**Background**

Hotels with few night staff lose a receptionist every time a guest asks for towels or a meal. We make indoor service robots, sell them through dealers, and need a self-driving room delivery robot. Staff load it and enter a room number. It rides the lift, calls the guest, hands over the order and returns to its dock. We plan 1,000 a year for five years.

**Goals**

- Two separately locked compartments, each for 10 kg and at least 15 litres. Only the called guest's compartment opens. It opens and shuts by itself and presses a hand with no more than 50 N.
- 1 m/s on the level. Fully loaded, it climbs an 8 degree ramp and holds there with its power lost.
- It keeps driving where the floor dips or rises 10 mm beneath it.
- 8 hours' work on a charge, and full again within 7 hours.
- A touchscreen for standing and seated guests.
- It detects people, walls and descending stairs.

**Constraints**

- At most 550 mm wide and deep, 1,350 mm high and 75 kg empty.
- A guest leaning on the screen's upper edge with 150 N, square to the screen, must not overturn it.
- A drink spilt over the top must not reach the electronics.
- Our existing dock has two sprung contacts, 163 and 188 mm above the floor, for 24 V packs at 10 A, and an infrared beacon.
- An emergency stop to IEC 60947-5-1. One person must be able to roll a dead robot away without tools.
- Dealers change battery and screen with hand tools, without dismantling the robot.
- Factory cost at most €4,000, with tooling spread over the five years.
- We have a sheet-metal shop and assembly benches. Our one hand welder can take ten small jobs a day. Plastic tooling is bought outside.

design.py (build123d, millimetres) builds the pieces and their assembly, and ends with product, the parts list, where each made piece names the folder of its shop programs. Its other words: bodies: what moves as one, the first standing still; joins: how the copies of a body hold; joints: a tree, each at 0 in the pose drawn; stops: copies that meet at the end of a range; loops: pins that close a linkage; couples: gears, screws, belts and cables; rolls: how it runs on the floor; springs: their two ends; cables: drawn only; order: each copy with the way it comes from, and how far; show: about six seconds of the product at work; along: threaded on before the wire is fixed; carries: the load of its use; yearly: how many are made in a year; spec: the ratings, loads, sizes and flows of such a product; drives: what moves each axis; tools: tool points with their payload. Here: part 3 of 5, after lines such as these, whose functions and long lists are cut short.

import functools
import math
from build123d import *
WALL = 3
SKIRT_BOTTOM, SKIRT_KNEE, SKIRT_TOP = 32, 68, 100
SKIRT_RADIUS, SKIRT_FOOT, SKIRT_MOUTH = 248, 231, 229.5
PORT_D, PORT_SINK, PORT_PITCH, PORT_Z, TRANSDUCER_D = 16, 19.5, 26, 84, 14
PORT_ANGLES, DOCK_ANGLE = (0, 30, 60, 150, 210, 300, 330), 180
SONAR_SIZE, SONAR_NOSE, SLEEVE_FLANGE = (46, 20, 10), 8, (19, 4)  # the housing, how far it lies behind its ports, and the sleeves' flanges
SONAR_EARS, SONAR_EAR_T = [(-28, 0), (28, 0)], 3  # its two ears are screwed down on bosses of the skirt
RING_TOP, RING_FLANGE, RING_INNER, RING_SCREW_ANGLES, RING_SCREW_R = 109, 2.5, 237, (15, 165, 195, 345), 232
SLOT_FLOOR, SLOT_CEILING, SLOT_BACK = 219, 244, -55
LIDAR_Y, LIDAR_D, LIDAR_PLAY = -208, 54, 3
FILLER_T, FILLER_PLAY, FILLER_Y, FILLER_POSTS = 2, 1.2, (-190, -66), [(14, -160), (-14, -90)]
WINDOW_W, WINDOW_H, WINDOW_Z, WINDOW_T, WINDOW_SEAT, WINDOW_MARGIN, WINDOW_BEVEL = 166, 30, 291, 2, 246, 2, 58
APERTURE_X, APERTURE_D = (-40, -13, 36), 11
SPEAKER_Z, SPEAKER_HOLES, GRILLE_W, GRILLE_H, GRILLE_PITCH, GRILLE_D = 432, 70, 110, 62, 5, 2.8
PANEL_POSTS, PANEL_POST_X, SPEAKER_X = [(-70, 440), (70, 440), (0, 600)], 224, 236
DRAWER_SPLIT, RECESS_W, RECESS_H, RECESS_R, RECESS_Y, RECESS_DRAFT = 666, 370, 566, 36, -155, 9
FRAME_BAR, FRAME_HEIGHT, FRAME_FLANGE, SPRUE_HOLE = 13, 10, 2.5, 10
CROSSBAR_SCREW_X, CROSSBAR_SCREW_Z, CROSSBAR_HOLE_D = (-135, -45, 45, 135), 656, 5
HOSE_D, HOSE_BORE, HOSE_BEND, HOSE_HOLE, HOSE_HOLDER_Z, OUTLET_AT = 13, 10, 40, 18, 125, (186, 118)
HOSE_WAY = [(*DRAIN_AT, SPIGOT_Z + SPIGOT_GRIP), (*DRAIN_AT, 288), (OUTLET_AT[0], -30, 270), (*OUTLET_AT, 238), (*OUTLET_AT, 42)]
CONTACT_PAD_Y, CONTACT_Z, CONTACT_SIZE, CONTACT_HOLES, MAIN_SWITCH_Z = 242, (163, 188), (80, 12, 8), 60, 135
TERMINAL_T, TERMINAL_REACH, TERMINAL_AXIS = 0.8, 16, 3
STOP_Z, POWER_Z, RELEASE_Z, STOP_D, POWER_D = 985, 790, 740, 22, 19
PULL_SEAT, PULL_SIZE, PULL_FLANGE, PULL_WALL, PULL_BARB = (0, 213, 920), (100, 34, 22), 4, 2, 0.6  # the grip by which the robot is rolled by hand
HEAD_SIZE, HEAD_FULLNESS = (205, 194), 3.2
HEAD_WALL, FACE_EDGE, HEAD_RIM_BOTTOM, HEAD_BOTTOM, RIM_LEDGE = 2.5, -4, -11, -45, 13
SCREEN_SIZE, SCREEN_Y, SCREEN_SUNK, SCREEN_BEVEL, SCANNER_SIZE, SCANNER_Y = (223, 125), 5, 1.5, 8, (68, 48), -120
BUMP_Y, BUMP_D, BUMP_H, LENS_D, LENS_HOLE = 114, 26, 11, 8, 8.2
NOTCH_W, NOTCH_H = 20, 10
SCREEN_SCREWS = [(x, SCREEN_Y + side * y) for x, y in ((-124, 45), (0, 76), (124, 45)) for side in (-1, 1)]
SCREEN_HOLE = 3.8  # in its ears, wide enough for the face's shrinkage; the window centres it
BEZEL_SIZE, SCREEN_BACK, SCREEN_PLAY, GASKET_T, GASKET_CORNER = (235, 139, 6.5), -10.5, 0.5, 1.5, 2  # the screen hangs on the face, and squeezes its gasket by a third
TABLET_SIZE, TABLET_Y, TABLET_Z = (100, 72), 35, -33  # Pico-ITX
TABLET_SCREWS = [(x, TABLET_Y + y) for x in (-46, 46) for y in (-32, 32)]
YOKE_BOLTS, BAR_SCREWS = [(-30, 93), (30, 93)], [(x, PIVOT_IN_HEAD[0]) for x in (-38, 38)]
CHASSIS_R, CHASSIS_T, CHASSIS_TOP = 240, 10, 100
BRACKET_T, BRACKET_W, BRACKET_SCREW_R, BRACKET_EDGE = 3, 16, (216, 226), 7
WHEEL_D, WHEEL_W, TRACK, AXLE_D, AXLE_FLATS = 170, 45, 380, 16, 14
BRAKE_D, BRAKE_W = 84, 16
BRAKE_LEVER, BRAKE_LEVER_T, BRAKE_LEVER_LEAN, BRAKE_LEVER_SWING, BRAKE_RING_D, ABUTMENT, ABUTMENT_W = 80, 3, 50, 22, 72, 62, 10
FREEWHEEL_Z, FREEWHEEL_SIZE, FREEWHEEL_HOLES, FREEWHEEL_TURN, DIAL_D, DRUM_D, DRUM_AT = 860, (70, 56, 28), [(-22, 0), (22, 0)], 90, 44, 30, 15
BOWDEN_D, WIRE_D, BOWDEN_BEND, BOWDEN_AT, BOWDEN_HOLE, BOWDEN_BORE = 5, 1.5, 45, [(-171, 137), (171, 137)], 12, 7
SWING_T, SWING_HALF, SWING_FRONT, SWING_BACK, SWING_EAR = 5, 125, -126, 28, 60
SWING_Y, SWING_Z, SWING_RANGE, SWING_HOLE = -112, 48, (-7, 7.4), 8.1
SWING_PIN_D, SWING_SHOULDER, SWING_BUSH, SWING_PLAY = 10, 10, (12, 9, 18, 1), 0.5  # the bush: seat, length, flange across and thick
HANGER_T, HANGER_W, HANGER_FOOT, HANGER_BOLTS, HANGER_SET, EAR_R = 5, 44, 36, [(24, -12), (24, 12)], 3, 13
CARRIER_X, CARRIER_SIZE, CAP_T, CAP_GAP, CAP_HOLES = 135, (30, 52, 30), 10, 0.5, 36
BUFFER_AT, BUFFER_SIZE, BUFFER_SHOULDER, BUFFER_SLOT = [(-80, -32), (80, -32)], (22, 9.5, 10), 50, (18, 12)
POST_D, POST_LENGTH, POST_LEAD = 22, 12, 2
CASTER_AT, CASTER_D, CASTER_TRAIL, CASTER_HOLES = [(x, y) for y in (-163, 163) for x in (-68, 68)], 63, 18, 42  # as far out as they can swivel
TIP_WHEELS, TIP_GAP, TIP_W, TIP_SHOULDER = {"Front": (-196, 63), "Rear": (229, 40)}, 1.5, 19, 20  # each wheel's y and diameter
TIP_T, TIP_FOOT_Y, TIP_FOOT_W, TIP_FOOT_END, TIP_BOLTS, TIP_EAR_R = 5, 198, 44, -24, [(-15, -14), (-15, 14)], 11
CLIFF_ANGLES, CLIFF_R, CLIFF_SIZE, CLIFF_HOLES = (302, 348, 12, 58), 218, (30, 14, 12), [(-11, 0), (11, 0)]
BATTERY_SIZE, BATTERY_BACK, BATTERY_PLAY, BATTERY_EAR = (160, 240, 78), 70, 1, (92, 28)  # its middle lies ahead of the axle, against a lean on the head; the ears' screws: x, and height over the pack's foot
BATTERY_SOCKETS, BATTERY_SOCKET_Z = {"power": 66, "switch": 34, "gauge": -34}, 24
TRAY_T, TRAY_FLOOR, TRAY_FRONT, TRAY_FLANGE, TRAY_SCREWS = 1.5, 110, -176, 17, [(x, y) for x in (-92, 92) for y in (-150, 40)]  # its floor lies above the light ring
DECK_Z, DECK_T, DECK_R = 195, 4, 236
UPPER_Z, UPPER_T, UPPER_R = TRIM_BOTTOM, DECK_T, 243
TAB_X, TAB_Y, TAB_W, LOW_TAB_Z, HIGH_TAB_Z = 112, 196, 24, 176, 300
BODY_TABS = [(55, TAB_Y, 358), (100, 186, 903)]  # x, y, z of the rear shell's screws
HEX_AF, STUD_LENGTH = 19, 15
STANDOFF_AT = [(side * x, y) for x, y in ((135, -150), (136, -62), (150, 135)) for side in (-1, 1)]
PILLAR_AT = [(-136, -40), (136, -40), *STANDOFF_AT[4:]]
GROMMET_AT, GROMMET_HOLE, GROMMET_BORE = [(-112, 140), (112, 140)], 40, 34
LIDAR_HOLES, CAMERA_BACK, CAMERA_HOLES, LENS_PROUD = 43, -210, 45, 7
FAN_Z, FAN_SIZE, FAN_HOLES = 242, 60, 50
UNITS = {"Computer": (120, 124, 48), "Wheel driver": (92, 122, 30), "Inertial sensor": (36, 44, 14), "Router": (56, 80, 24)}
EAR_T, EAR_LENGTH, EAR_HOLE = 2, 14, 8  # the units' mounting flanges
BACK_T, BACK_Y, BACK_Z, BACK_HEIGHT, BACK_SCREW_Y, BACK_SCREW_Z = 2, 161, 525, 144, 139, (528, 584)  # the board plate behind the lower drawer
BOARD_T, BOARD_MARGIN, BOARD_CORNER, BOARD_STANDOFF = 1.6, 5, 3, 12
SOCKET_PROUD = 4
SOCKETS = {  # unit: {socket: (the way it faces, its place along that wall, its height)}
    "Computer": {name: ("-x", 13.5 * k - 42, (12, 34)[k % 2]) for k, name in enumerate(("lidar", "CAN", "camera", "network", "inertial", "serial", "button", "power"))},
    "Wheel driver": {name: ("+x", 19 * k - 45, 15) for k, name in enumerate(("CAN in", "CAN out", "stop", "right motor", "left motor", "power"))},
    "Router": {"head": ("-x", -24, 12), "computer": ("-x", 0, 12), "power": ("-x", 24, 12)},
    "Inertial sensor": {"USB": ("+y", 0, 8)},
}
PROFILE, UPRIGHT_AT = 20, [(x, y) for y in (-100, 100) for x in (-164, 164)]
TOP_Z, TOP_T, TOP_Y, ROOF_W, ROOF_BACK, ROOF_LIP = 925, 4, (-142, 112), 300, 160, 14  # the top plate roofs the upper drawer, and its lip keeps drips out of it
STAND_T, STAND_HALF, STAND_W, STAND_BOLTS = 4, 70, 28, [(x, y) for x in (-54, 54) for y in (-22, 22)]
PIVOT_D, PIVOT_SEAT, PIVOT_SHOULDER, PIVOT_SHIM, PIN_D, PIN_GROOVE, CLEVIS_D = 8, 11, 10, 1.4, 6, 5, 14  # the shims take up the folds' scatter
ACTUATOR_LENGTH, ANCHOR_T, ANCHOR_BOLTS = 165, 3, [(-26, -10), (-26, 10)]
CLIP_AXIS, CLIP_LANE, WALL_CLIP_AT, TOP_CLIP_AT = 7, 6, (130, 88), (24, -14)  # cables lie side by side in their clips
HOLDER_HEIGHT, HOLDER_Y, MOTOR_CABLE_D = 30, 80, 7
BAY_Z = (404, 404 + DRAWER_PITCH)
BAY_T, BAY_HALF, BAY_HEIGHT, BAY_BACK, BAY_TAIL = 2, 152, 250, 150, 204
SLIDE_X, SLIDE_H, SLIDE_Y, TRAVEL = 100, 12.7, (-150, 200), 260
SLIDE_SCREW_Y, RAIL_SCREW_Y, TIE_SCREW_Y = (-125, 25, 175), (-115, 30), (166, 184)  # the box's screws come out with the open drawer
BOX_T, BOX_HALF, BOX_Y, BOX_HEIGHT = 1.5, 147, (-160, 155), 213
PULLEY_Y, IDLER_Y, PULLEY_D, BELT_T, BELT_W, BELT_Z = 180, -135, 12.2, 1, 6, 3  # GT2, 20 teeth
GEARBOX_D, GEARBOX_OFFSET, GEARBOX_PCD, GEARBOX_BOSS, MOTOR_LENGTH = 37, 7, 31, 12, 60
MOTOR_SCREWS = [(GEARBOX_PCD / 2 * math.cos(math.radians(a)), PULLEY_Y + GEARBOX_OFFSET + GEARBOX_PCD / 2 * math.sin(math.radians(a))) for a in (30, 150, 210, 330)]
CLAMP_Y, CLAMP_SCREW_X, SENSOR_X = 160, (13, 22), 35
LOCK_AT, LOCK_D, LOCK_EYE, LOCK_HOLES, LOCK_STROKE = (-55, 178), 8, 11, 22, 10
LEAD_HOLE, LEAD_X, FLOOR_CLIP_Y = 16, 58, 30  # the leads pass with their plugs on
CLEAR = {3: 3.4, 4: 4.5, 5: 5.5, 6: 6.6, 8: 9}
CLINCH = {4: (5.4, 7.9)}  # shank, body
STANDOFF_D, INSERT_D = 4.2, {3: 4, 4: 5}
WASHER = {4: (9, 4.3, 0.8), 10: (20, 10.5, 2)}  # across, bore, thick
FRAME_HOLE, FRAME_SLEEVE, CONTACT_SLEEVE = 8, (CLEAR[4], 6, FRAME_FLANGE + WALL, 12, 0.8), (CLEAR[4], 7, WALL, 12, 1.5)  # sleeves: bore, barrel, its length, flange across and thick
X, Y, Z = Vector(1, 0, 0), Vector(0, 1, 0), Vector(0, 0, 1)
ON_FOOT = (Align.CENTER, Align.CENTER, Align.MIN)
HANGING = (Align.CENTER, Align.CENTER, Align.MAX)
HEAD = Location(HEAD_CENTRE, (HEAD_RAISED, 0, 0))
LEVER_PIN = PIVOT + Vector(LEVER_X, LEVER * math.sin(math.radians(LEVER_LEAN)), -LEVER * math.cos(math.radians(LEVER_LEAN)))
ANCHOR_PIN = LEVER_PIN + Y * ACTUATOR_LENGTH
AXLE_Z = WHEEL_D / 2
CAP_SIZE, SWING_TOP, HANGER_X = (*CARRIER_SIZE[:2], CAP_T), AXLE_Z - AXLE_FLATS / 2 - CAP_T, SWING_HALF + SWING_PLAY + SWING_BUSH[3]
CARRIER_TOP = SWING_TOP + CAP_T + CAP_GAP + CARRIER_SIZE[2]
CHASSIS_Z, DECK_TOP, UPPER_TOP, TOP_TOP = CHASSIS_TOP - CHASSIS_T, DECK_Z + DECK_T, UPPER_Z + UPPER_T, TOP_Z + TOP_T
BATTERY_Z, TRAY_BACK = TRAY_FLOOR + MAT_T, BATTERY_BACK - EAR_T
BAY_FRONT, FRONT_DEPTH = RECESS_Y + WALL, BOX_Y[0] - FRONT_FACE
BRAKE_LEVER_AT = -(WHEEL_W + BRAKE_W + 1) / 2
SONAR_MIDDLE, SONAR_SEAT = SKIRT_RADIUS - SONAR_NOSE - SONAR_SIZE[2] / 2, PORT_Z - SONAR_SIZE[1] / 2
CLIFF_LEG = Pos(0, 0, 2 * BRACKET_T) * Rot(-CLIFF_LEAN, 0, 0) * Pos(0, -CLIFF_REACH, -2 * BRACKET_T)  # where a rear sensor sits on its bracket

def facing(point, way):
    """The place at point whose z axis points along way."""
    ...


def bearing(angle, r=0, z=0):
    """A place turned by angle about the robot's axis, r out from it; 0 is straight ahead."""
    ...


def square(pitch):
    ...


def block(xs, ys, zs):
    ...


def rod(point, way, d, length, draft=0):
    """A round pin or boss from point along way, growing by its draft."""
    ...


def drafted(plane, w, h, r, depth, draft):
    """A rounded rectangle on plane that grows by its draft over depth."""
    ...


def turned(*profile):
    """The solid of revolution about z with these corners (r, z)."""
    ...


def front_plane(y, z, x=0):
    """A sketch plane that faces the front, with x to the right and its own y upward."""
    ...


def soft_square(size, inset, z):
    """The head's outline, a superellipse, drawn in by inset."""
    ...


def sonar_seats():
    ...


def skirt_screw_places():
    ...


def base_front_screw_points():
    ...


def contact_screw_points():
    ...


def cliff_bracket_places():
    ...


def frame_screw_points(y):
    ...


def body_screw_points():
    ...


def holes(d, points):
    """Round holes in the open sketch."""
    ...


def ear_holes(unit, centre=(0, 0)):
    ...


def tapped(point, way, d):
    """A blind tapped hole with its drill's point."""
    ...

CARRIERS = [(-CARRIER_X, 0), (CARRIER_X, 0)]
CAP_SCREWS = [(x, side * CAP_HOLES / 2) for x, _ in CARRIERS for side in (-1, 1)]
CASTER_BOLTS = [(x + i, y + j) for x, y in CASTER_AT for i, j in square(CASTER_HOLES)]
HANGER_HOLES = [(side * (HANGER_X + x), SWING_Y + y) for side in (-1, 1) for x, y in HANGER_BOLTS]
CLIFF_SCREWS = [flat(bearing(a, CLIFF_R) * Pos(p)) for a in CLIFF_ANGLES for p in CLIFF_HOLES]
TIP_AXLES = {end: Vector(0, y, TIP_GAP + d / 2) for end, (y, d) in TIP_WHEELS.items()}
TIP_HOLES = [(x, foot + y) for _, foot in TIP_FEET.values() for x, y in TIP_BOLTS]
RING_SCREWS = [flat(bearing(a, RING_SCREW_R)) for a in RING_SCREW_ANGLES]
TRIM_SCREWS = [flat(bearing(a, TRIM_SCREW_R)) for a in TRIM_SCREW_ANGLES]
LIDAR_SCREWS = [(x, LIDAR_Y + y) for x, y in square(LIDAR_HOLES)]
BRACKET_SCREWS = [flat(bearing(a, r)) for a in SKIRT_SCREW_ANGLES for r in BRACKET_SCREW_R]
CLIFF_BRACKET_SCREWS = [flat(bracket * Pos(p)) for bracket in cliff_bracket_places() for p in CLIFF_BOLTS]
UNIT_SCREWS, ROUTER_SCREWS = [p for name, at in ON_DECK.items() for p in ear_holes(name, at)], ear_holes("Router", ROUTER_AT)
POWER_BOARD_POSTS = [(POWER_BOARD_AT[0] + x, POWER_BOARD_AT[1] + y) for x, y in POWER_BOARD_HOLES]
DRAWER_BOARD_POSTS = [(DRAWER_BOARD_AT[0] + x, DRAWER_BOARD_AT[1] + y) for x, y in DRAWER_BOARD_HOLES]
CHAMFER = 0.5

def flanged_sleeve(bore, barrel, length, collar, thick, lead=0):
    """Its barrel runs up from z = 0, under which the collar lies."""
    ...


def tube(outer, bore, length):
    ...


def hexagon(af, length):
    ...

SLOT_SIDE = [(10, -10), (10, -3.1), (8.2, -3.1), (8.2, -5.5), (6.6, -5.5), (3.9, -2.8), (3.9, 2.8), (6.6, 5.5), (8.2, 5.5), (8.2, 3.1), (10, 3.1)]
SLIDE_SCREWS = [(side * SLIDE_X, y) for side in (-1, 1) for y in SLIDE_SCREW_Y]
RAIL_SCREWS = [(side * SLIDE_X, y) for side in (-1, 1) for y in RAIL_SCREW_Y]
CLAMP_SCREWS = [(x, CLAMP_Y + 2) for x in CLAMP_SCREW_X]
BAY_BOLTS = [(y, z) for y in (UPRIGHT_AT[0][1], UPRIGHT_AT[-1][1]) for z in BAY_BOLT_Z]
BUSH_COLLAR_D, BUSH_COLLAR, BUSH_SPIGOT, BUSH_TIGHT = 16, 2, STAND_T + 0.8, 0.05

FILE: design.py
BAR_HALF = STAND_HALF - BUSH_COLLAR - PIVOT_SHIM - 0.1
PIVOT_BUSH = (PIVOT_D + 0.1, PIVOT_SEAT + BUSH_TIGHT, BUSH_SPIGOT, BUSH_COLLAR_D, BUSH_COLLAR, CHAMFER)  # pressing in takes half of the bore's play


def make_pivot_bush():
    return flanged_sleeve(*PIVOT_BUSH)


def make_pivot_bar():
    """Turned at both ends, it holds the two pivot screws in line; its flats look along y."""
    with BuildPart() as bar:
        add(Pos(0, 0, -BAR_HALF) * hexagon(HEX_AF, 2 * BAR_HALF))
        add([tapped((0, 0, side * BAR_HALF), Z * -side, 6) for side in (-1, 1)], mode=Mode.SUBTRACT)
        add([rod((0, -HEX_AF / 2, along), Y, 5, HEX_AF) for along, _ in BAR_SCREWS], mode=Mode.SUBTRACT)
    return bar.part


PIN_HEAD, PIN_LENGTH, PIN_PLAY, GROOVE_AT, GROOVE_W = (9, 2), 17.5, 0.06, CLEVIS_D + 0.2, 0.75  # the groove takes an E-clip DIN 6799 - 5


def make_clevis_pin():
    r, groove = (PIN_D - PIN_PLAY) / 2, PIN_GROOVE / 2
    with BuildPart() as pin:
        add(turned((0, -PIN_HEAD[1]), (PIN_HEAD[0] / 2, -PIN_HEAD[1]), (PIN_HEAD[0] / 2, 0), (r, 0), (r, PIN_LENGTH - CHAMFER), (r - CHAMFER, PIN_LENGTH), (0, PIN_LENGTH)))
        add(turned((groove, GROOVE_AT), (r + 1, GROOVE_AT), (r + 1, GROOVE_AT + GROOVE_W), (groove, GROOVE_AT + GROOVE_W)), mode=Mode.SUBTRACT)
    return pin.part



BUTTON_HEAD = {3: (5.7, 1.65, 2), 4: (7.6, 2.2, 2.5), 5: (9.5, 2.75, 3), 6: (10.5, 3.3, 4), 8: (14, 4.4, 5)}  # across, high, key
CAP_HEAD = {5: (8.5, 5, 4), 6: (10, 6, 5)}
PAN_HEAD = {2.9: (5.5, 2.4), 3.5: (6.6, 2.9), 4.2: (8, 3.5)}
LOCK_NUT = {4: (7, 3.2, 5), 5: (8, 4.7, 6.2), 6: (10, 5.2, 7)}  # across flats, hexagon, whole height
NUT = {8: (13, 6.8)}
SHOULDER_SCREW = {8: (13, 5.5, 4, 6, 11), 10: (16, 7, 5, 8, 13)}  # head across and high, key, thread and its length


@functools.cache
def make_fastener(name):
    """A standard screw, nut or insert by its name, such as ISO7380 M4x10."""
    kind, size = name.split()
    d, length = ([float(v) for v in size.lstrip("M").split("x")] + [0])[:2]
    r = d / 2
    with BuildPart() as part:
        if kind == "ISO7380":
            head, high, key = BUTTON_HEAD[d]
            add(turned((0, -length), (r, -length), (r, 0), (head / 2, 0), (head / 2, 0.15 * high), (0.45 * head, 0.4 * high), (key * 0.62, high), (0, high)))
            add(Pos(0, 0, 0.4 * high) * hexagon(key, high), mode=Mode.SUBTRACT)
        elif kind == "ISO4762":
            head, high, key = CAP_HEAD[d]
            add(turned((0, -length), (r, -length), (r, 0), (head / 2, 0), (head / 2, high), (0, high)))
            add(Pos(0, 0, high / 2) * hexagon(key, high), mode=Mode.SUBTRACT)
        elif kind == "ISO10642":
            add(turned((0, -length), (r, -length), (r, -0.62 * d), (1.12 * d, 0), (0, 0)))
            add(Pos(0, 0, -0.4 * d) * hexagon(BUTTON_HEAD[d][2], d), mode=Mode.SUBTRACT)
        elif kind == "TAPPING":
            head, high = PAN_HEAD[d]
            add(turned((0, -length), (0.1 * d, -length), (r, 0.8 * d - length), (r, 0), (head / 2, 0), (head / 2, 0.58 * high), (0.32 * head, high), (0, high)))
        elif kind == "ISO4026":
            Cylinder(r, length, align=HANGING)
        elif kind == "ISO10511":
            af, hexagon_high, high = LOCK_NUT[d]
            add(hexagon(af, hexagon_high))
            Cylinder(0.46 * af, high, align=ON_FOOT)
            Hole(r)
        elif kind == "ISO4032":
            add(hexagon(*NUT[d]))
            Hole(r)
        elif kind in ("ISO7089", "NYLON"):
            add(tube(*WASHER[d]))
        elif kind == "CLINCH":
            shank, across = CLINCH[d]
            add(turned((r, -0.9), (shank / 2, -0.9), (shank / 2, 0), (across / 2, 0), (across / 2, 2), (r, 2)))
        elif kind == "STANDOFF":
            add(tube(STANDOFF_D, d, length))
        elif kind == "INSERT":
            add(Pos(0, 0, -length) * tube(INSERT_D[d], d, length))
        elif kind == "DIN6799":
            add(tube(11, d, 0.7))
            add(block((0.3 * d, 6), (-0.42 * d, 0.42 * d), (0, 1)), mode=Mode.SUBTRACT)
    return part.part


def make_hub_motor_stator():
    """Axle and wound stator; z runs outward from the middle of the tyre."""
    shoulder = CARRIER_X + CARRIER_SIZE[0] / 2 - TRACK / 2
    end = shoulder - CARRIER_SIZE[0] - 2
    with BuildPart() as stator:
        add(turned((4, end), (AXLE_D / 2, end), (AXLE_D / 2, shoulder), (11, shoulder), (11, -14), (13, -14), (13, -3), (42, -3), (42, -13), (59, -13), (59, 13), (42, 13), (42, 3), (13, 3), (13, 14), (7.5, 14), (7.5, 19), (0, 19), (0, -16), (4, -16)))
        add([block((-10, 10), sorted((side * AXLE_FLATS / 2, side * 10)), (end, shoulder)) for side in (-1, 1)], mode=Mode.SUBTRACT)
    return stator.part


def make_hub_motor_rotor():
    half = WHEEL_W / 2
    with BuildPart() as rotor:
        add(turned((11.03, -half - 10), (16, -half - 10), (16, -half), (68, -half), (68, half), (0, half), (0, 19.5), (7.53, 19.5), (7.53, 14.1), (20, 14.1), (20, 18), (60, 18), (60, -18), (20, -18), (20, -14.1), (11.03, -14.1)))
    return rotor.part


def make_hub_motor_brake():
    """It is keyed to the axle. Its springs grip a disc on the rotor's hub unless its coil is fed or its lever pulled; the inside is left undrawn."""
    face, r, groove = -WHEEL_W / 2 - 1, BRAKE_D / 2, BRAKE_LEVER_T + 0.1
    across, flank = (-ABUTMENT_W / 2, ABUTMENT_W / 2), BRAKE_LEVER_AT - groove / 2
    with BuildPart() as brake:
        add(turned((16.3, face), (r, face), (r, face - BRAKE_W + 2), (r - 1, face - BRAKE_W + 1), (11, face - BRAKE_W + 1), (11, face - 10), (16.3, face - 10)))
        add(Pos(0, 0, flank) * tube(BRAKE_D + 2, BRAKE_RING_D - 0.1, groove), mode=Mode.SUBTRACT)
        # The abutment of the Bowden cable's sheath
        add([block(across, (r - 2, ABUTMENT), (flank - 4, flank)), block(across, (ABUTMENT - 5, ABUTMENT + 5), (flank - 4, BRAKE_LEVER_AT + 4))])
        add(rod((across[0], ABUTMENT, BRAKE_LEVER_AT), X, 2 * WIRE_D, ABUTMENT_W), mode=Mode.SUBTRACT)
    return brake.part


def make_brake_lever():
    """Its ring lifts the brake's armature on ball ramps, and the brake's springs turn it back; these are left undrawn."""
    with BuildPart() as lever:
        with BuildSketch():
            Circle(BRAKE_D / 2)
            with Locations((0, BRAKE_LEVER / 2)):
                SlotCenterToCenter(BRAKE_LEVER, 12, rotation=90)
            Circle(BRAKE_RING_D / 2, mode=Mode.SUBTRACT)
        extrude(amount=BRAKE_LEVER_T / 2, both=True)
    return lever.part


def drum_on_shaft(play, swing):
    """The freewheel control's shaft, cable drum and stop vane, or the room in which they swing."""
    with BuildPart() as spindle:
        add(rod((0, 0, 4 - play), Z, 10 + 2 * play, FREEWHEEL_SIZE[2]))
        add(rod((0, 0, DRUM_AT - 3 - play), Z, DRUM_D + 8 * play, 6 + 2 * play))
        add(Solid.make_cylinder(12 + 4 * play, 4 + 4 * play, Plane.XY.offset(DRUM_AT - 6 - 4 * play), 30 + swing))
    return spindle.part


def make_freewheel_case():
    """Its detent for both settings and its contact are left undrawn."""
    with BuildPart() as housing:
        add(case(FREEWHEEL_SIZE, 6, 4, FREEWHEEL_HOLES, 8))
        add(drum_on_shaft(0.05, FREEWHEEL_TURN), mode=Mode.SUBTRACT)
        add([rod((0, side * DRUM_D / 2, DRUM_AT), X * side, 2 * WIRE_D, FREEWHEEL_SIZE[0]) for side in (-1, 1)], mode=Mode.SUBTRACT)
    return housing.part


def make_freewheel_knob():
    with BuildPart() as knob:
        with Locations((0, 0, FREEWHEEL_SIZE[2] + 0.5)):
            Cylinder(DIAL_D / 2, 11, align=ON_FOOT)
            Box(8, DIAL_D - 2, 25, align=ON_FOOT)
        fillet(knob.edges().group_by(Axis.Z)[-1], 3)
        add(drum_on_shaft(0, 0))
    return knob.part

def make_pocket_pull():
    """It snaps into the rear shell, whose outer face is z = 0. The fingers hook behind the upper part of its flange."""
    (width, height, depth), t = PULL_SIZE, PULL_WALL
    with BuildPart() as pull:
        add([Pos(0, 0, -depth) * case(PULL_SIZE, 4), case((width + 2 * PULL_FLANGE, height + 2 * PULL_FLANGE, t), 8)])
        with BuildSketch(Plane.YZ):
            Polygon((height / 2, -WALL - 4), (height / 2 + PULL_BARB, -WALL), (-height / 2 - PULL_BARB, -WALL), (-height / 2, -WALL - 4), align=None)
        extrude(amount=width / 4, both=True)
        add([Pos(0, 0, t - depth) * case((width - 2 * t, height - 2 * t, depth - t), 2), Pos(0, 4, 0) * case((width - 2 * t, height - 2 * t - 8, t), 2)], mode=Mode.SUBTRACT)
    return pull.part


def shoulder_screw(d, shoulder):
    """ISO 7379; its origin lies under the head."""
    head, high, key, size, length = SHOULDER_SCREW[d]
    with BuildPart() as screw:
        add(turned((0, high), (head / 2, high), (head / 2, 0), (d / 2 - 0.01, 0), (d / 2 - 0.01, -shoulder), (size / 2, -shoulder), (size / 2, -shoulder - length), (0, -shoulder - length)))
        add(Pos(0, 0, high - 3) * hexagon(key, 4), mode=Mode.SUBTRACT)
    return screw.part


def make_swing_bush():
    seat, length, collar, thick = SWING_BUSH
    return flanged_sleeve(SWING_PIN_D + 0.05, seat, length - thick, collar, thick, CHAMFER)


def make_tyre():
    with BuildPart() as tyre:
        Cylinder(WHEEL_D / 2, WHEEL_W)
        fillet(tyre.edges().filter_by(GeomType.CIRCLE), 10)
        Hole(68)
    return tyre.part


def make_caster_plate():
    with BuildPart() as plate:
        with BuildSketch():
            RectangleRounded(CASTER_HOLES + 14, CASTER_HOLES + 14, 6)
            holes(CLEAR[6], square(CASTER_HOLES))
        extrude(amount=-3)
        add(turned((0, -3), (18, -3), (18, -10), (5, -10), (5, -14.1), (9, -14.1), (9, -16), (0, -16)))
    return plate.part


def make_caster_fork():
    axle = CASTER_D / 2 - CHASSIS_Z
    with BuildPart() as fork:
        with BuildSketch(Plane.YZ):
            Polygon((-19, -10.05), (CASTER_TRAIL - 9, axle), (CASTER_TRAIL + 9, axle), (19, -10.05), align=None)
            with Locations((CASTER_TRAIL, axle)):
                Circle(9)
        extrude(amount=14, both=True)
        add(block((-11.2, 11.2), (-60, 60), (-100, -14)), mode=Mode.SUBTRACT)
        Cylinder(5.03, 30, align=HANGING, mode=Mode.SUBTRACT)
        add(rod((-14, CASTER_TRAIL, axle), X, 8, 28))
    return fork.part


def make_caster_wheel():
    with BuildPart() as wheel:
        Cylinder(CASTER_D / 2, 22)
        fillet(wheel.edges().filter_by(GeomType.CIRCLE), 6)
        Hole(4.03)
    return wheel.part


def make_tip_wheel(end):
    with BuildPart() as wheel:
        Cylinder(TIP_WHEELS[end][1] / 2, TIP_W)
        fillet(wheel.edges().filter_by(GeomType.CIRCLE), 4)
        Hole(SWING_PIN_D / 2 + 0.05)
    return wheel.part


SLOT_NUT, SLOT_NUT_LENGTH = [(2.9, -1.2), (2.9, 0), (5.2, 0), (5.2, 1.5), (2.8, 3.9)], 16  # half its section, for slot 6


def make_slot_nut():
    """Its shoulders lie on z = 0, behind the profile's lips. The spring ball that keeps it at its height is left undrawn."""
    with BuildPart() as nut:
        with BuildSketch(Plane.XZ):
            Polygon(*SLOT_NUT, *[(-x, z) for x, z in SLOT_NUT[::-1]], align=None)
        extrude(amount=SLOT_NUT_LENGTH / 2, both=True)
        Hole(2.5)
    return nut.part


def case(size, r=3, d=0, points=(), depth=6):
    """A plain housing that stands on z = 0, with holes in its underside."""
    with BuildPart() as housing:
        with BuildSketch():
            RectangleRounded(*size[:2], r)
        extrude(amount=size[2])
        if points:
            add([rod((*p, 0), Z, d, depth) for p in points], mode=Mode.SUBTRACT)
    return housing.part


def make_battery():
    """Its origin lies at the foot of its rear face, which has the ears, the handle and the sockets."""
    width, length, height = BATTERY_SIZE
    ear_x, ear_z = BATTERY_EAR
    with BuildPart() as pack:
        Box(*BATTERY_SIZE, align=(Align.CENTER, Align.MAX, Align.MIN))
        fillet(pack.edges().group_by(Axis.Y)[0] + pack.edges().filter_by(Axis.Y), 3)
        with BuildSketch(front_plane(0, ear_z)):
            RectangleRounded(2 * (ear_x + 7), 24, 3)
            holes(CLEAR[4], [(-ear_x, 0), (ear_x, 0)])
        extrude(amount=EAR_T)
        with BuildSketch(Plane.XY.offset(height - 16)):
            RectangleRounded(90, 52, 10)
            RectangleRounded(78, 40, 4, mode=Mode.SUBTRACT)
            Rectangle(90, 26, align=(Align.CENTER, Align.MIN), mode=Mode.INTERSECT)
        extrude(amount=6)
        add([facing((x, 0, BATTERY_SOCKET_Z), Y) * case((16 if name == "power" else 10, 9, SOCKET_PROUD), 1) for name, x in BATTERY_SOCKETS.items()])
    return pack.part


def make_lead_bush():
    """It snaps into a bay's floor, whose top is z = 0."""
    hole, t = LEAD_HOLE / 2, BAY_T
    with BuildPart() as bush:
        add(turned((hole - 1.5, 1.5), (hole + 1.5, 1.5), (hole + 1.5, 0), (hole, 0), (hole, -t), (hole + 0.5, -t), (hole - 0.5, -t - 3), (hole - 1.5, -t - 3)))
    return bush.part


def make_ring_terminal():
    with BuildPart() as terminal:
        with BuildSketch():
            Circle(4)
            Rectangle(TERMINAL_REACH, 4, align=(Align.MIN, Align.CENTER))
            Circle(2.15, mode=Mode.SUBTRACT)
        extrude(amount=TERMINAL_T)
        add(rod((TERMINAL_REACH, 0, TERMINAL_AXIS), -X, 5, 9))
    return terminal.part


def make_cable_clip():
    """Cables run through it along y. The foam that grips them is left out."""
    with BuildPart() as clip:
        Box(38, 16, CLIP_AXIS + 5.5, align=ON_FOOT)
        with Locations((0, 0, CLIP_AXIS)):
            Box(32, 16, 7, mode=Mode.SUBTRACT)
    return clip.part


def make_cable_holder(height=HOLDER_HEIGHT, d=MOTOR_CABLE_D):
    """It hangs from z = 0, and a motor's cable or the drain hose runs through it along y."""
    with BuildPart() as holder:
        Box(16, 16, 2, align=HANGING)
        Box(4, 5, height, align=HANGING)
        add(rod((0, -2.5, -height), Y, d + 3, 5))
        add(rod((0, -2.5, -height), Y, d + 0.2, 5), mode=Mode.SUBTRACT)
    return holder.part


def make_drain_hose():
    with BuildPart() as hose:
        with BuildLine() as way:
            FilletPolyline(*HOSE_WAY, radius=HOSE_BEND)
        with BuildSketch(Plane(HOSE_WAY[0])):
            Circle(HOSE_D / 2)
            Circle(HOSE_BORE / 2, mode=Mode.SUBTRACT)
        sweep(path=way.wire())
    return hose.part


WAYS = {"+x": X, "-x": -X, "+y": Y, "-y": -Y}


def socket(unit, name):
    """The mouth of a socket on a unit, and the way it faces."""
    (side, along, z), (w, l, _) = SOCKETS[unit][name], UNITS[unit]
    way = WAYS[side]
    return way * ((w if way.X else l) / 2 + SOCKET_PROUD) + (Y if way.X else X) * along + Z * z, way


def make_unit(name):
    """A bought box of electronics, with its mounting flanges and sockets."""
    w, l, h = size = UNITS[name]
    with BuildPart() as unit:
        add([case(size, 4), case((w, l + 2 * EAR_LENGTH, EAR_T), 4, CLEAR[4], ear_holes(name))])
        if name in ("Computer", "Wheel driver"):  # cooling fins
            with Locations((0, 0, h)), GridLocations(8, 1, int(w / 8) - 2, 1):
                Box(4, l, h / 4, align=HANGING, mode=Mode.SUBTRACT)
        add([facing(mouth, -way) * case((10, 10, SOCKET_PROUD + 1), 1) for mouth, way in (socket(name, port) for port in SOCKETS[name])])
    return unit.part


LIDAR_BASE = 15


def make_lidar():
    with BuildPart() as lidar:
        add(case((56, 56, LIDAR_BASE), 6, 3, square(LIDAR_HOLES), 7))
        Cylinder(LIDAR_D / 2, SLOT_CEILING - DECK_TOP - 3, align=ON_FOOT)
        fillet(lidar.edges().group_by(Axis.Z)[-1], 2)
    return lidar.part


def make_depth_camera():
    """It looks along z."""
    with BuildPart() as camera:
        add(case((106, 26, 24), 10, 3, [(-CAMERA_HOLES / 2, 0), (CAMERA_HOLES / 2, 0)], 7))
        add([rod((x, 0, 24), Z, APERTURE_D, LENS_PROUD) for x in APERTURE_X])
    return camera.part


def make_aperture_glass():
    with BuildPart() as glass:
        Cylinder(APERTURE_D / 2 - 0.05, WINDOW_T)
    return glass.part


def make_ultrasonic_pair():
    """It looks along z, and its y points up. The dock receiver's two eyes have the same housing."""
    with BuildPart() as sensor:
        add(Pos(0, 0, -SONAR_NOSE - SONAR_SIZE[2]) * case(SONAR_SIZE))
        for x in (-PORT_PITCH / 2, PORT_PITCH / 2):
            add(Pos(x, 0, 0) * turned((0, -SONAR_NOSE), (TRANSDUCER_D / 2, -SONAR_NOSE), (TRANSDUCER_D / 2, -0.9), (6, -0.9), (6, -2.5), (2, -2.5), (1.5, -1.2), (0, -1.2)))
        with BuildSketch(Plane((0, SONAR_SEAT - PORT_Z, SONAR_MIDDLE - SKIRT_RADIUS), x_dir=X, z_dir=Y)):
            SlotCenterToCenter(2 * SONAR_EARS[1][0], SONAR_SIZE[2])
            holes(3.8, SONAR_EARS)
        extrude(amount=SONAR_EAR_T)
    return sensor.part


def make_sensor_sleeve():
    """It is squeezed between a transducer and its port, and its flange is shut in between the housing and the skirt."""
    return flanged_sleeve(TRANSDUCER_D - 0.4, PORT_D + 0.4, WALL, *SLEEVE_FLANGE)


def make_cliff_sensor():
    """It looks along z."""
    with BuildPart() as sensor:
        add(case(CLIFF_SIZE, 2, 3, CLIFF_HOLES, 7))
        add([rod((x, 0, CLIFF_SIZE[2]), Z, 6, 2) for x in (-4, 4)])
    return sensor.part


def make_fan():
    with BuildPart() as fan:
        add(case((FAN_SIZE, FAN_SIZE, 15), 5, CLEAR[4], square(FAN_HOLES), 15))
        add(tube(FAN_SIZE - 3, 26, 15), mode=Mode.SUBTRACT)
        with Locations((0, 0, 7.5)), PolarLocations(20.5, 7):
            Box(17, 11, 1, rotation=(40, 0, 0))
    return fan.part


def make_grommet(hole_d, bore_d):
    hole, bore, t = hole_d / 2, bore_d / 2, DECK_T
    with BuildPart() as grommet:
        add(turned((bore, -2), (hole + 1.2, -2), (hole + 1.2, 0), (hole, 0), (hole, t), (hole + 3, t), (hole + 3, t + 2), (bore, t + 2)))
    return grommet.part


def make_frame_strip():
    """The three LED strips are drawn as closed bands."""
    with BuildPart() as strip:
        with BuildSketch():
            for inset, mode in ((5, Mode.ADD), (10, Mode.SUBTRACT)):
                RectangleRounded(RECESS_W - 2 * inset, RECESS_H - 2 * inset, RECESS_R - inset, mode=mode)
        extrude(amount=1.5)
    return strip.part


def make_head_strip():
    with BuildPart() as strip:
        with BuildSketch():
            add(Face(soft_square(HEAD_SIZE, 5, 0)))
            add(Face(soft_square(HEAD_SIZE, 11, 0)), mode=Mode.SUBTRACT)
        extrude(amount=1.5)
    return strip.part


def make_slide_channel():
    """A two-member ball slide, 350 long, three-quarter extension. The groove's ends are its stops."""
    with BuildPart() as channel:
        add(block((-17.5, 17.5), SLIDE_Y, (0, 11)))
        add([block((-15.5, 15.5), SLIDE_Y, (4.5, 7.5)), block((-8.5, 8.5), SLIDE_Y, (4.5, 11)), block((-15.5, 15.5), SLIDE_Y, (10, 11))], mode=Mode.SUBTRACT)
        add(block((5, 9), (180 - TRAVEL, 190), (2, 5)), mode=Mode.SUBTRACT)
        add([rod((0, y, 0), Z, 4, 4.5) for y in SLIDE_SCREW_Y], mode=Mode.SUBTRACT)
    return channel.part


def make_slide_rail():
    ys = (SLIDE_Y[0], SLIDE_Y[1] - 5)
    with BuildPart() as rail:
        add(block((-10, 10), ys, (5, SLIDE_H)))
        add([block(sorted((side * 8.47, side * 11)), ys, (7.47, 10.03)) for side in (-1, 1)], mode=Mode.SUBTRACT)
        add(block((5.3, 8.7), (180, 190), (2.4, 5)))
        add([rod((0, y, 5), Z, 4, 8) for y in RAIL_SCREW_Y + TIE_SCREW_Y], mode=Mode.SUBTRACT)
    return rail.part


MOTOR_FACE = [(x, y - PULLEY_Y) for x, y in MOTOR_SCREWS]
SHAFT_D, SHAFT_FLAT = 6, 2.5


def make_drawer_motor():
    """A spur gearmotor with encoder, which a hand on the drawer turns back. Its origin lies on the shaft, in the mounting face."""
    with BuildPart() as motor:
        with Locations((0, GEARBOX_OFFSET)):
            Cylinder(GEARBOX_D / 2, 24, align=HANGING)
            Cylinder(GEARBOX_D / 2 - 2, MOTOR_LENGTH, align=HANGING)
        Cylinder(GEARBOX_BOSS / 2, BAY_T, align=ON_FOOT)
        add([rod((*p, 0), -Z, 3, 6) for p in MOTOR_FACE], mode=Mode.SUBTRACT)
        add(turned((0, BAY_T), (3.03, BAY_T), (3.03, -8), (10, -8), (10, -16), (3.03, -16), (3.03, -22), (0, -22)), mode=Mode.SUBTRACT)
    return motor.part


def make_motor_shaft():
    with BuildPart() as shaft:
        add(turned((0, 19), (3, 19), (3, -8.05), (9, -8.05), (9, -15.95), (3, -15.95), (3, -21.5), (0, -21.5)))
        add(block((-4, 4), (SHAFT_FLAT, 4), (3, 20)), mode=Mode.SUBTRACT)
    return shaft.part


SET_SCREW_Z = 14


def flanged_wheel(bore, top):
    r, low, high = PULLEY_D / 2, BELT_Z - 0.4, BELT_Z + BELT_W + 0.4
    return turned((bore / 2, low - 1), (8, low - 1), (8, low), (r, low), (r, high), (8, high), (8, top), (bore / 2, top))


def make_pulley():
    with BuildPart() as pulley:
        add(flanged_wheel(SHAFT_D + 0.02, 17.5))
        add(rod((0, 0, SET_SCREW_Z), Y, 3, 9), mode=Mode.SUBTRACT)
    return pulley.part


IDLER_TOP, IDLER_HEAD = BELT_Z + BELT_W + 1.4, 1.2  # the stud's head lies flush, clear of a sagging box


def make_idler():
    with BuildPart() as idler:
        add(flanged_wheel(5.05, IDLER_TOP))
        add(rod((0, 0, IDLER_TOP), -Z, 8.2, IDLER_HEAD + 0.1), mode=Mode.SUBTRACT)
    return idler.part


def make_idler_stud():
    neck = IDLER_TOP - IDLER_HEAD
    with BuildPart() as stud:
        add(turned((0, -9), (2, -9), (2, 0), (4.5, 0), (4.5, 1.5), (2.5, 1.5), (2.5, neck), (4, neck), (4, IDLER_TOP), (0, IDLER_TOP)))
    return stud.part


def make_belt():
    """Belt, pulley and clamp are drawn without their teeth."""
    with BuildPart() as belt:
        with BuildSketch(Plane.XY.offset(BELT_Z)):
            with Locations((0, (PULLEY_Y + IDLER_Y) / 2)):
                SlotCenterToCenter(PULLEY_Y - IDLER_Y, PULLEY_D + 2 * BELT_T, rotation=90)
                SlotCenterToCenter(PULLEY_Y - IDLER_Y, PULLEY_D, rotation=90, mode=Mode.SUBTRACT)
        extrude(amount=BELT_W)
    return belt.part


def make_belt_clamp():
    with BuildPart() as clamp:
        add(block((2, 28), (CLAMP_Y - 10, CLAMP_Y + 10), (BELT_Z, SLIDE_H)))
        add(block((PULLEY_D / 2, PULLEY_D / 2 + BELT_T), (0, 200), (0, BELT_Z + BELT_W)), mode=Mode.SUBTRACT)
        add([rod((*p, SLIDE_H), -Z, 3, 8) for p in CLAMP_SCREWS], mode=Mode.SUBTRACT)
    return clamp.part


LOCK_COLLAR, LOCK_SEAT = 17, 37  # depths of the return spring's two ends
LOCK_GUIDE, LOCK_FLAT, LOCK_BEVEL, LOCK_LAND = 14, 3, 35, 0.5  # a flat in the guide keeps the bolt's bevel toward the drawer


def make_lock_solenoid():
    """Its mounting face is z = 0; a spring throws the bolt, and its tail can be pulled by hand."""
    r = LOCK_D / 2 + 0.03
    with BuildPart() as solenoid:
        add(block((-15, 15), (-10, 10), (-40, 0)))
        add([rod((side * LOCK_HOLES / 2, 0, 0), -Z, 3, 6) for side in (-1, 1)], mode=Mode.SUBTRACT)
        add(turned((0, 0), (r, 0), (r, -LOCK_GUIDE), (6, -LOCK_GUIDE), (6, -LOCK_COLLAR - LOCK_STROKE), (4.8, -LOCK_COLLAR - LOCK_STROKE), (4.8, -LOCK_SEAT), (2.03, -LOCK_SEAT), (2.03, -40), (0, -40)), mode=Mode.SUBTRACT)
        add(block((LOCK_FLAT + 0.1, 6), (-r, r), (-LOCK_GUIDE, 0)))
    return solenoid.part


def make_lock_bolt():
    """A closing drawer's tie presses it down by the bevel, so that it latches without power; its upright rear flank holds."""
    r, top = LOCK_D / 2, SLIDE_H + 6
    with BuildPart() as bolt:
        add(turned((0, top), (r, top), (r, -LOCK_GUIDE), (5.8, -LOCK_GUIDE), (5.8, -LOCK_COLLAR), (2, -LOCK_COLLAR), (2, -46), (0, -46)))
        add(block((LOCK_FLAT, 6), (-r, r), (-LOCK_GUIDE, top)), mode=Mode.SUBTRACT)
        split(bisect_by=Plane((0, r - LOCK_LAND, top)).rotated((LOCK_BEVEL, 0, 0)), keep=Keep.BOTTOM)
    return bolt.part


def clevis(y, way):
    """The slotted end of the actuator, with its pin at y."""
    with BuildPart() as end:
        add(rod((0, y - way * 7, 0), Y * way, CLEVIS_D, 23))
        add(block((-1.7, 1.7), sorted((y - way * 8, y + way * 14)), (-8, 8)), mode=Mode.SUBTRACT)
        add(rod((-8, y, 0), X, PIN_D, 16), mode=Mode.SUBTRACT)
    return end.part


def make_actuator_case():
    """Its origin is the rear pin; the rod runs out toward -y."""
    with BuildPart() as housing:
        add(clevis(0, -1))
        add(block((-13, 37), (-42, -16), (-13, 13)))
        add([rod((0, -42, 0), -Y, 22, ACTUATOR_LENGTH - 62), rod((24.5, -42, 0), -Y, 24, 46)])
        add(rod((0, -44, 0), -Y, CLEVIS_D + 0.06, ACTUATOR_LENGTH), mode=Mode.SUBTRACT)
    return housing.part


def make_actuator_rod():
    with BuildPart() as ram:
        add(clevis(-ACTUATOR_LENGTH, 1))
        add(rod((0, 16 - ACTUATOR_LENGTH, 0), Y, CLEVIS_D, ACTUATOR_LENGTH - 64))
    return ram.part


def make_spacer(length, stud=0):
    """A hexagon spacer, M4, with a stud at its top or tapped at both ends."""
    with BuildPart() as spacer:
        add(hexagon(8, length))
        add(rod((0, 0, 0), Z, 4, 10), mode=Mode.SUBTRACT)
        if stud:
            add(rod((0, 0, length), Z, 4, stud))
        else:
            add(rod((0, 0, length), -Z, 4, 10), mode=Mode.SUBTRACT)
    return spacer.part


def make_touchscreen():
    with BuildPart() as screen:
        with Locations((0, SCREEN_Y, SCREEN_BACK)):
            add([case(BEZEL_SIZE), case((*SCREEN_SIZE, -SCREEN_SUNK - SCREEN_BACK), 1.5)])
        with BuildSketch(Plane.XY.offset(SCREEN_BACK)):  # its ears are screwed to the face from behind
            with Locations(*SCREEN_SCREWS):
                RectangleRounded(16, 16, 3)
            holes(SCREEN_HOLE, SCREEN_SCREWS)
        extrude(amount=EAR_T)
    return screen.part


def make_tablet_board():
    with BuildPart() as card:
        add(Pos(0, TABLET_Y, 0) * case((*TABLET_SIZE, BOARD_T)))
        add([rod((*p, 0), Z, 3.2, BOARD_T) for p in TABLET_SCREWS], mode=Mode.SUBTRACT)
        add([block((-20, 20), (18, 52), (0, 9)), block((-38, 38), (-1, 6), (0, 7)), block((30, 48), (20, 50), (0, 4)), block((-48, -30), (20, 50), (0, 4))])
    return card.part


def make_code_scanner():
    with BuildPart() as scanner:
        add(Pos(0, 0, -22) * case((SCANNER_SIZE[0] + 10, SCANNER_SIZE[1] + 8, 22 - WALL)))
        add(Pos(0, 0, -WALL) * case((*SCANNER_SIZE, WALL)))
    return scanner.part


def make_head_camera():
    under = BUMP_H - WALL
    with BuildPart() as camera:
        add(turned((0, BUMP_H), (LENS_D / 2, BUMP_H), (LENS_D / 2, under), (6.5, under), (6.5, -5), (10, -5), (10, -7), (0, -7)))
    return camera.part


def make_presence_sensor():
    with BuildPart() as sensor:
        add(drafted(front_plane(-HEAD_SIZE[1] + 12, HEAD_RIM_BOTTOM), NOTCH_W - 0.1, 2 * NOTCH_H - 0.1, 6.95, 11.5, 0))
        split(bisect_by=Plane.XY.offset(HEAD_RIM_BOTTOM), keep=Keep.BOTTOM)
    return sensor.part


def make_speaker():
    """It sounds along z."""
    with BuildPart() as speaker:
        add(Pos(0, 0, -1.5) * case((SPEAKER_HOLES + 12, SPEAKER_HOLES + 12, 1.5), 6, 3.2, square(SPEAKER_HOLES)))
        add(turned((0, 0), (36, 0), (36, -4), (18, -18), (22, -18), (22, -32), (0, -32)))
        add(turned((0, 0), (33, 0), (10, -12), (0, -8)), mode=Mode.SUBTRACT)
    return speaker.part


def make_stop_button():
    """For a 22 mm panel hole, IEC 60947-5-1."""
    with BuildPart() as button:
        add(turned((0, -16), (STOP_D / 2, -16), (STOP_D / 2, 0), (15, 0), (15, 8), (9, 8), (9, 13), (20, 13), (20, 21), (13, 25), (0, 26)))
    return button.part


def make_stop_contacts():
    with BuildPart() as contacts:
        Cylinder(15, 8, align=HANGING)
        add(Pos(0, 0, -40) * case((30, 34, 32)))
        add(rod((0, 0, 0), -Z, STOP_D, 15), mode=Mode.SUBTRACT)
    return contacts.part


def make_power_button():
    with BuildPart() as button:
        add(turned((0, -30), (7, -30), (7, -18), (POWER_D / 2, -18), (POWER_D / 2, 0), (11, 0), (10, 2), (7, 2), (7, 1.5), (0, 1.5)))
    return button.part


def make_button_nut():
    with BuildPart() as nut:
        add(hexagon(22, 3))
        Hole(POWER_D / 2)
    return nut.part


def make_main_switch():
    with BuildPart() as switch:
        Box(21, 15, 2, align=ON_FOOT)
        Box(19, 12.7, 11, align=HANGING)
        Box(7.8, 4.8, 17.1, align=HANGING)
        with BuildSketch(Plane.XZ):
            Polygon((-8.3, 2), (8.3, 2), (8.3, 5), (-8.3, 3), align=None)
        extrude(amount=5, both=True)
    return switch.part


# ======================================================================== Where each copy stands

def up(points, z):
    return [Pos(x, y, z) for x, y in points]


def down(points, z):
    return [facing((x, y, z), -Z) for x, y in points]


def in_bays(places):
    return [Pos(0, 0, floor) * place for floor in BAY_Z for place in places]


def in_head(places):
    return [HEAD * place for place in places]


def on_back(places):
    return [BACK * place for place in places]


def along_x(point, x):
    """A place each side of point, x out from it, looking outward."""
    return [facing(point + X * side * x, X * side) for side in SIDES]


SIDES = (-1, 1)
HERE = [Pos()]
WHEELS = [Plane((side * TRACK / 2, 0, AXLE_Z), x_dir=Y * side, z_dir=X * side).location for side in SIDES]
PANELS = [Rot(0, 0, 180), Rot(0, 0, 0)]
CASTER_AXLES = [(x, y + CASTER_TRAIL, CASTER_D / 2) for x, y in CASTER_AT]
PINS = (LEVER_PIN, ANCHOR_PIN)
BOX_FLOOR = SLIDE_H + BOX_T
BOARD_Z, FILLER_POST = DECK_Z + BOARD_STANDOFF, SLOT_FLOOR - FILLER_T - DECK_Z
BACK, BATTERY = facing((0, BACK_Y, BACK_Z), Y), Pos(0, BATTERY_BACK, BATTERY_Z)
CLIFFS = [bearing(a, CLIFF_R, CHASSIS_Z) * facing((0, 0, 0), -Z) for a in CLIFF_ANGLES]
REAR_CLIFFS = [bracket * CLIFF_LEG * facing((0, 0, 0), -Z) for bracket in cliff_bracket_places()]
BRAKE_LEVERS = [wheel * Pos(0, 0, BRAKE_LEVER_AT) * Rot(0, 0, side * BRAKE_LEVER_LEAN) for side, wheel in zip(SIDES, WHEELS)]
FREEWHEEL = facing((0, BODY_TABS[1][1], FREEWHEEL_Z), Y)
SKIRT_SENSORS = [bearing(a, SKIRT_RADIUS, PORT_Z) * facing((0, 0, 0), -Y) for a in (*PORT_ANGLES, DOCK_ANGLE)]
SWING_AXIS, BUFFER_HEAD = Vector(0, SWING_Y, SWING_Z), CHASSIS_Z - BUFFER_SHOULDER
BATTERY_SCREWS = [(side * BATTERY_EAR[0], BATTERY_Z + BATTERY_EAR[1]) for side in SIDES]
BACK_SCREWS = [(side, BACK_SCREW_Y, z) for side in SIDES for z in BACK_SCREW_Z]
BEHIND_SLEEVE, WASHER_T = CONTACT_PAD_Y - WALL - CONTACT_SLEEVE[4], WASHER[4][2]
FAN_BOLTS = [(x, FAN_Z + z) for x, z in square(FAN_HOLES)]
BAY_WALL_BOLTS = [(side, y, z) for side in SIDES for y, z in BAY_BOLTS]
SPACER_LENGTH = PANEL_POST_X - BAY_HALF - BAY_T
BEHIND_LIPS = UPRIGHT_AT[1][0] - SLOT_SIDE[2][0]
TERMINALS = [facing((-CONTACT_HOLES / 2, BEHIND_SLEEVE, z), -Y) * Rot(0, 0, 180) for z in CONTACT_Z]
WALL_CLIPS = in_bays([facing((side * (BAY_HALF + BAY_T), *WALL_CLIP_AT), X * side) for side in SIDES])
FLOOR_CLIP = facing((LEAD_X, FLOOR_CLIP_Y, BAY_Z[1] - BAY_T), -Z)
HOLDERS = [Pos(side * GROMMET_AT[1][0], HOLDER_Y, DECK_Z) for side in SIDES]

FASTENERS = {
    "Caster bolt": ("ISO7380 M6x12", down(CASTER_BOLTS, CHASSIS_Z - 3)),
    "Tip bolt": ("ISO7380 M6x16", down(TIP_HOLES, CHASSIS_Z - TIP_T)),
    "Tip nut": ("ISO4032 M8", [facing(axle + X * (TIP_SHOULDER / 2 + TIP_T), X) for axle in TIP_AXLES.values()]),
    "Hanger bolt": ("ISO7380 M6x16", down(HANGER_HOLES, CHASSIS_Z - HANGER_T)),
    "Bracket screw": ("ISO7380 M4x10", down(BRACKET_SCREWS, CHASSIS_Z - BRACKET_T)),
    "Cap screw": ("ISO4762 M6x35", down(CAP_SCREWS, SWING_TOP - SWING_T)),
    "Swing nut": ("ISO4032 M8", [facing(SWING_AXIS + X * side * (SWING_HALF - SWING_T), X * -side) for side in SIDES]),
    "Buffer washer": ("ISO7089 M10", up(BUFFER_AT, BUFFER_HEAD)),
    "Post screw": ("ISO7380 M6x20", up(CARRIERS, CARRIER_TOP + POST_LENGTH) + down(CARRIERS, DECK_Z - POST_LENGTH)),
    "Standoff screw": ("ISO7380 M8x20", down(STANDOFF_AT, CHASSIS_Z)),
    "Deck screw": ("ISO7380 M8x16", up([p for p in STANDOFF_AT if p not in PILLAR_AT], DECK_TOP)),
    "Pillar nut": ("ISO4032 M8", down(PILLAR_AT[:2], DECK_Z)),
    "Pillar screw": ("ISO7380 M8x16", up(PILLAR_AT, UPPER_TOP)),
    "Tray screw": ("ISO7380 M4x5", down(TRAY_SCREWS, DECK_Z - TRAY_T)),
    "Tray nut": ("CLINCH M4", [facing((x, TRAY_BACK - TRAY_T, z), -Y) for x, z in BATTERY_SCREWS]),
    "Battery screw": ("ISO7380 M4x8", [facing((x, BATTERY_BACK, z), Y) for x, z in BATTERY_SCREWS]),
    "Filler standoff": (f"STANDOFF M3x{FILLER_POST}", up(FILLER_POSTS, DECK_Z)),
    "Filler screw": ("ISO7380 M3x6", up(FILLER_POSTS, SLOT_FLOOR)),
    "Cliff screw": ("ISO7380 M3x16", up(CLIFF_SCREWS, CHASSIS_TOP)),
    "Rear cliff screw": ("ISO7380 M3x8", [sensor * place for sensor in REAR_CLIFFS for place in down(CLIFF_HOLES, -BRACKET_T)]),
    "Cliff bracket screw": ("ISO7380 M4x10", up(CLIFF_BRACKET_SCREWS, CHASSIS_TOP + BRACKET_T)),
    "Sonar screw": ("TAPPING 3.5x13", [seat * Pos(0, 0, SONAR_EAR_T) for seat in sonar_seats()]),

    "Ring screw": ("ISO7380 M3x8", up(RING_SCREWS, SKIRT_TOP + RING_FLANGE)),
    "Skirt screw": ("ISO10642 M3x8", skirt_screw_places()),
    "Lidar screw": ("ISO7380 M3x8", down(LIDAR_SCREWS, DECK_Z)),
    "Unit screw": ("ISO7380 M4x6", up(UNIT_SCREWS, DECK_TOP + EAR_T)),
    "Router screw": ("ISO7380 M4x8", on_back(up(ROUTER_SCREWS, BACK_T + EAR_T))),
    "Router nut": ("CLINCH M4", on_back(down(ROUTER_SCREWS, 0))),
    "Back screw": ("ISO7380 M4x6", [facing((side * (BAY_HALF + BAY_T + BACK_T), y, z), X * side) for side, y, z in BACK_SCREWS]),
    "Back nut": ("CLINCH M4", [facing((side * BAY_HALF, y, z), X * -side) for side, y, z in BACK_SCREWS]),
    "Fan bolt": ("ISO7380 M4x25", [facing((x, TAB_Y + 15, z), Y) for x, z in FAN_BOLTS]),
    "Fan nut": ("ISO10511 M4", [facing((x, TAB_Y - DECK_T, z), -Y) for x, z in FAN_BOLTS]),
    "Board standoff": (f"STANDOFF M3x{BOARD_STANDOFF}", up(POWER_BOARD_POSTS, DECK_Z) + on_back(up(DRAWER_BOARD_POSTS, 0))),
    "Board screw": ("ISO7380 M3x6", up(POWER_BOARD_POSTS, BOARD_Z + BOARD_T) + on_back(up(DRAWER_BOARD_POSTS, BOARD_STANDOFF + BOARD_T))),
    "Tab nut": ("CLINCH M4", [facing((x, y - TOP_T, z), -Y) for x, y, z in body_screw_points()[2:]]),
    "Base front screw": ("TAPPING 4.2x16", [facing((x, y + DECK_T, z), Y) for x, y, z in base_front_screw_points()]),
    "Base rear screw": ("ISO7380 M4x10", [facing((x, TAB_Y + WALL, z), Y) for z in (LOW_TAB_Z, HIGH_TAB_Z) for x in (-TAB_X, TAB_X)]),
    "Body rear screw": ("ISO7380 M4x10", [facing((x, y + WALL, z), Y) for x, y, z in body_screw_points()]),
    "Camera screw": ("ISO7380 M3x10", [facing((side * CAMERA_HOLES / 2, CAMERA_BACK + UPPER_T, WINDOW_Z), Y) for side in SIDES]),
    "Trim screw": ("ISO7380 M3x8", up(TRIM_SCREWS, UPPER_TOP + WALL)),
    "Upright screw": ("ISO4762 M5x16", down(UPRIGHT_AT, UPPER_Z) + up(UPRIGHT_AT, TOP_TOP)),
    "Contact screw": ("ISO10642 M4x20", [facing((x, y + CONTACT_SIZE[2], z), Y) for x, y, z in contact_screw_points()]),
    "Contact nut": ("ISO10511 M4", [facing((x, BEHIND_SLEEVE - TERMINAL_T * (x < 0), z), -Y) for x, _, z in contact_screw_points()]),
    "Bay bolt": ("ISO7380 M5x12", in_bays([facing((side * BAY_HALF, y, z), X * -side) for side, y, z in BAY_WALL_BOLTS])),
    "Frame screw": ("ISO7380 M4x12", [facing(p, -Y) for p in frame_screw_points(RECESS_Y - FRAME_FLANGE - FRAME_SLEEVE[4])]),
    "Crossbar washer": ("ISO7089 M4", [facing((x, RECESS_Y, CROSSBAR_SCREW_Z), -Y) for x in CROSSBAR_SCREW_X]),
    "Crossbar screw": ("ISO7380 M4x10", [facing((x, RECESS_Y - WASHER_T, CROSSBAR_SCREW_Z), -Y) for x in CROSSBAR_SCREW_X]),
    "Crossbar nut": ("CLINCH M4", [facing((x, BAY_FRONT + BAY_T, CROSSBAR_SCREW_Z), Y) for x in CROSSBAR_SCREW_X]),
    "Frame nut": ("CLINCH M4", [facing(p, Y) for p in frame_screw_points(BAY_FRONT + BAY_T)]),
    "Slide screw": ("ISO7380 M4x6", in_bays(down(SLIDE_SCREWS, -BAY_T))),
    "Rail seal": ("NYLON M4", in_bays(up(RAIL_SCREWS, BOX_FLOOR))),
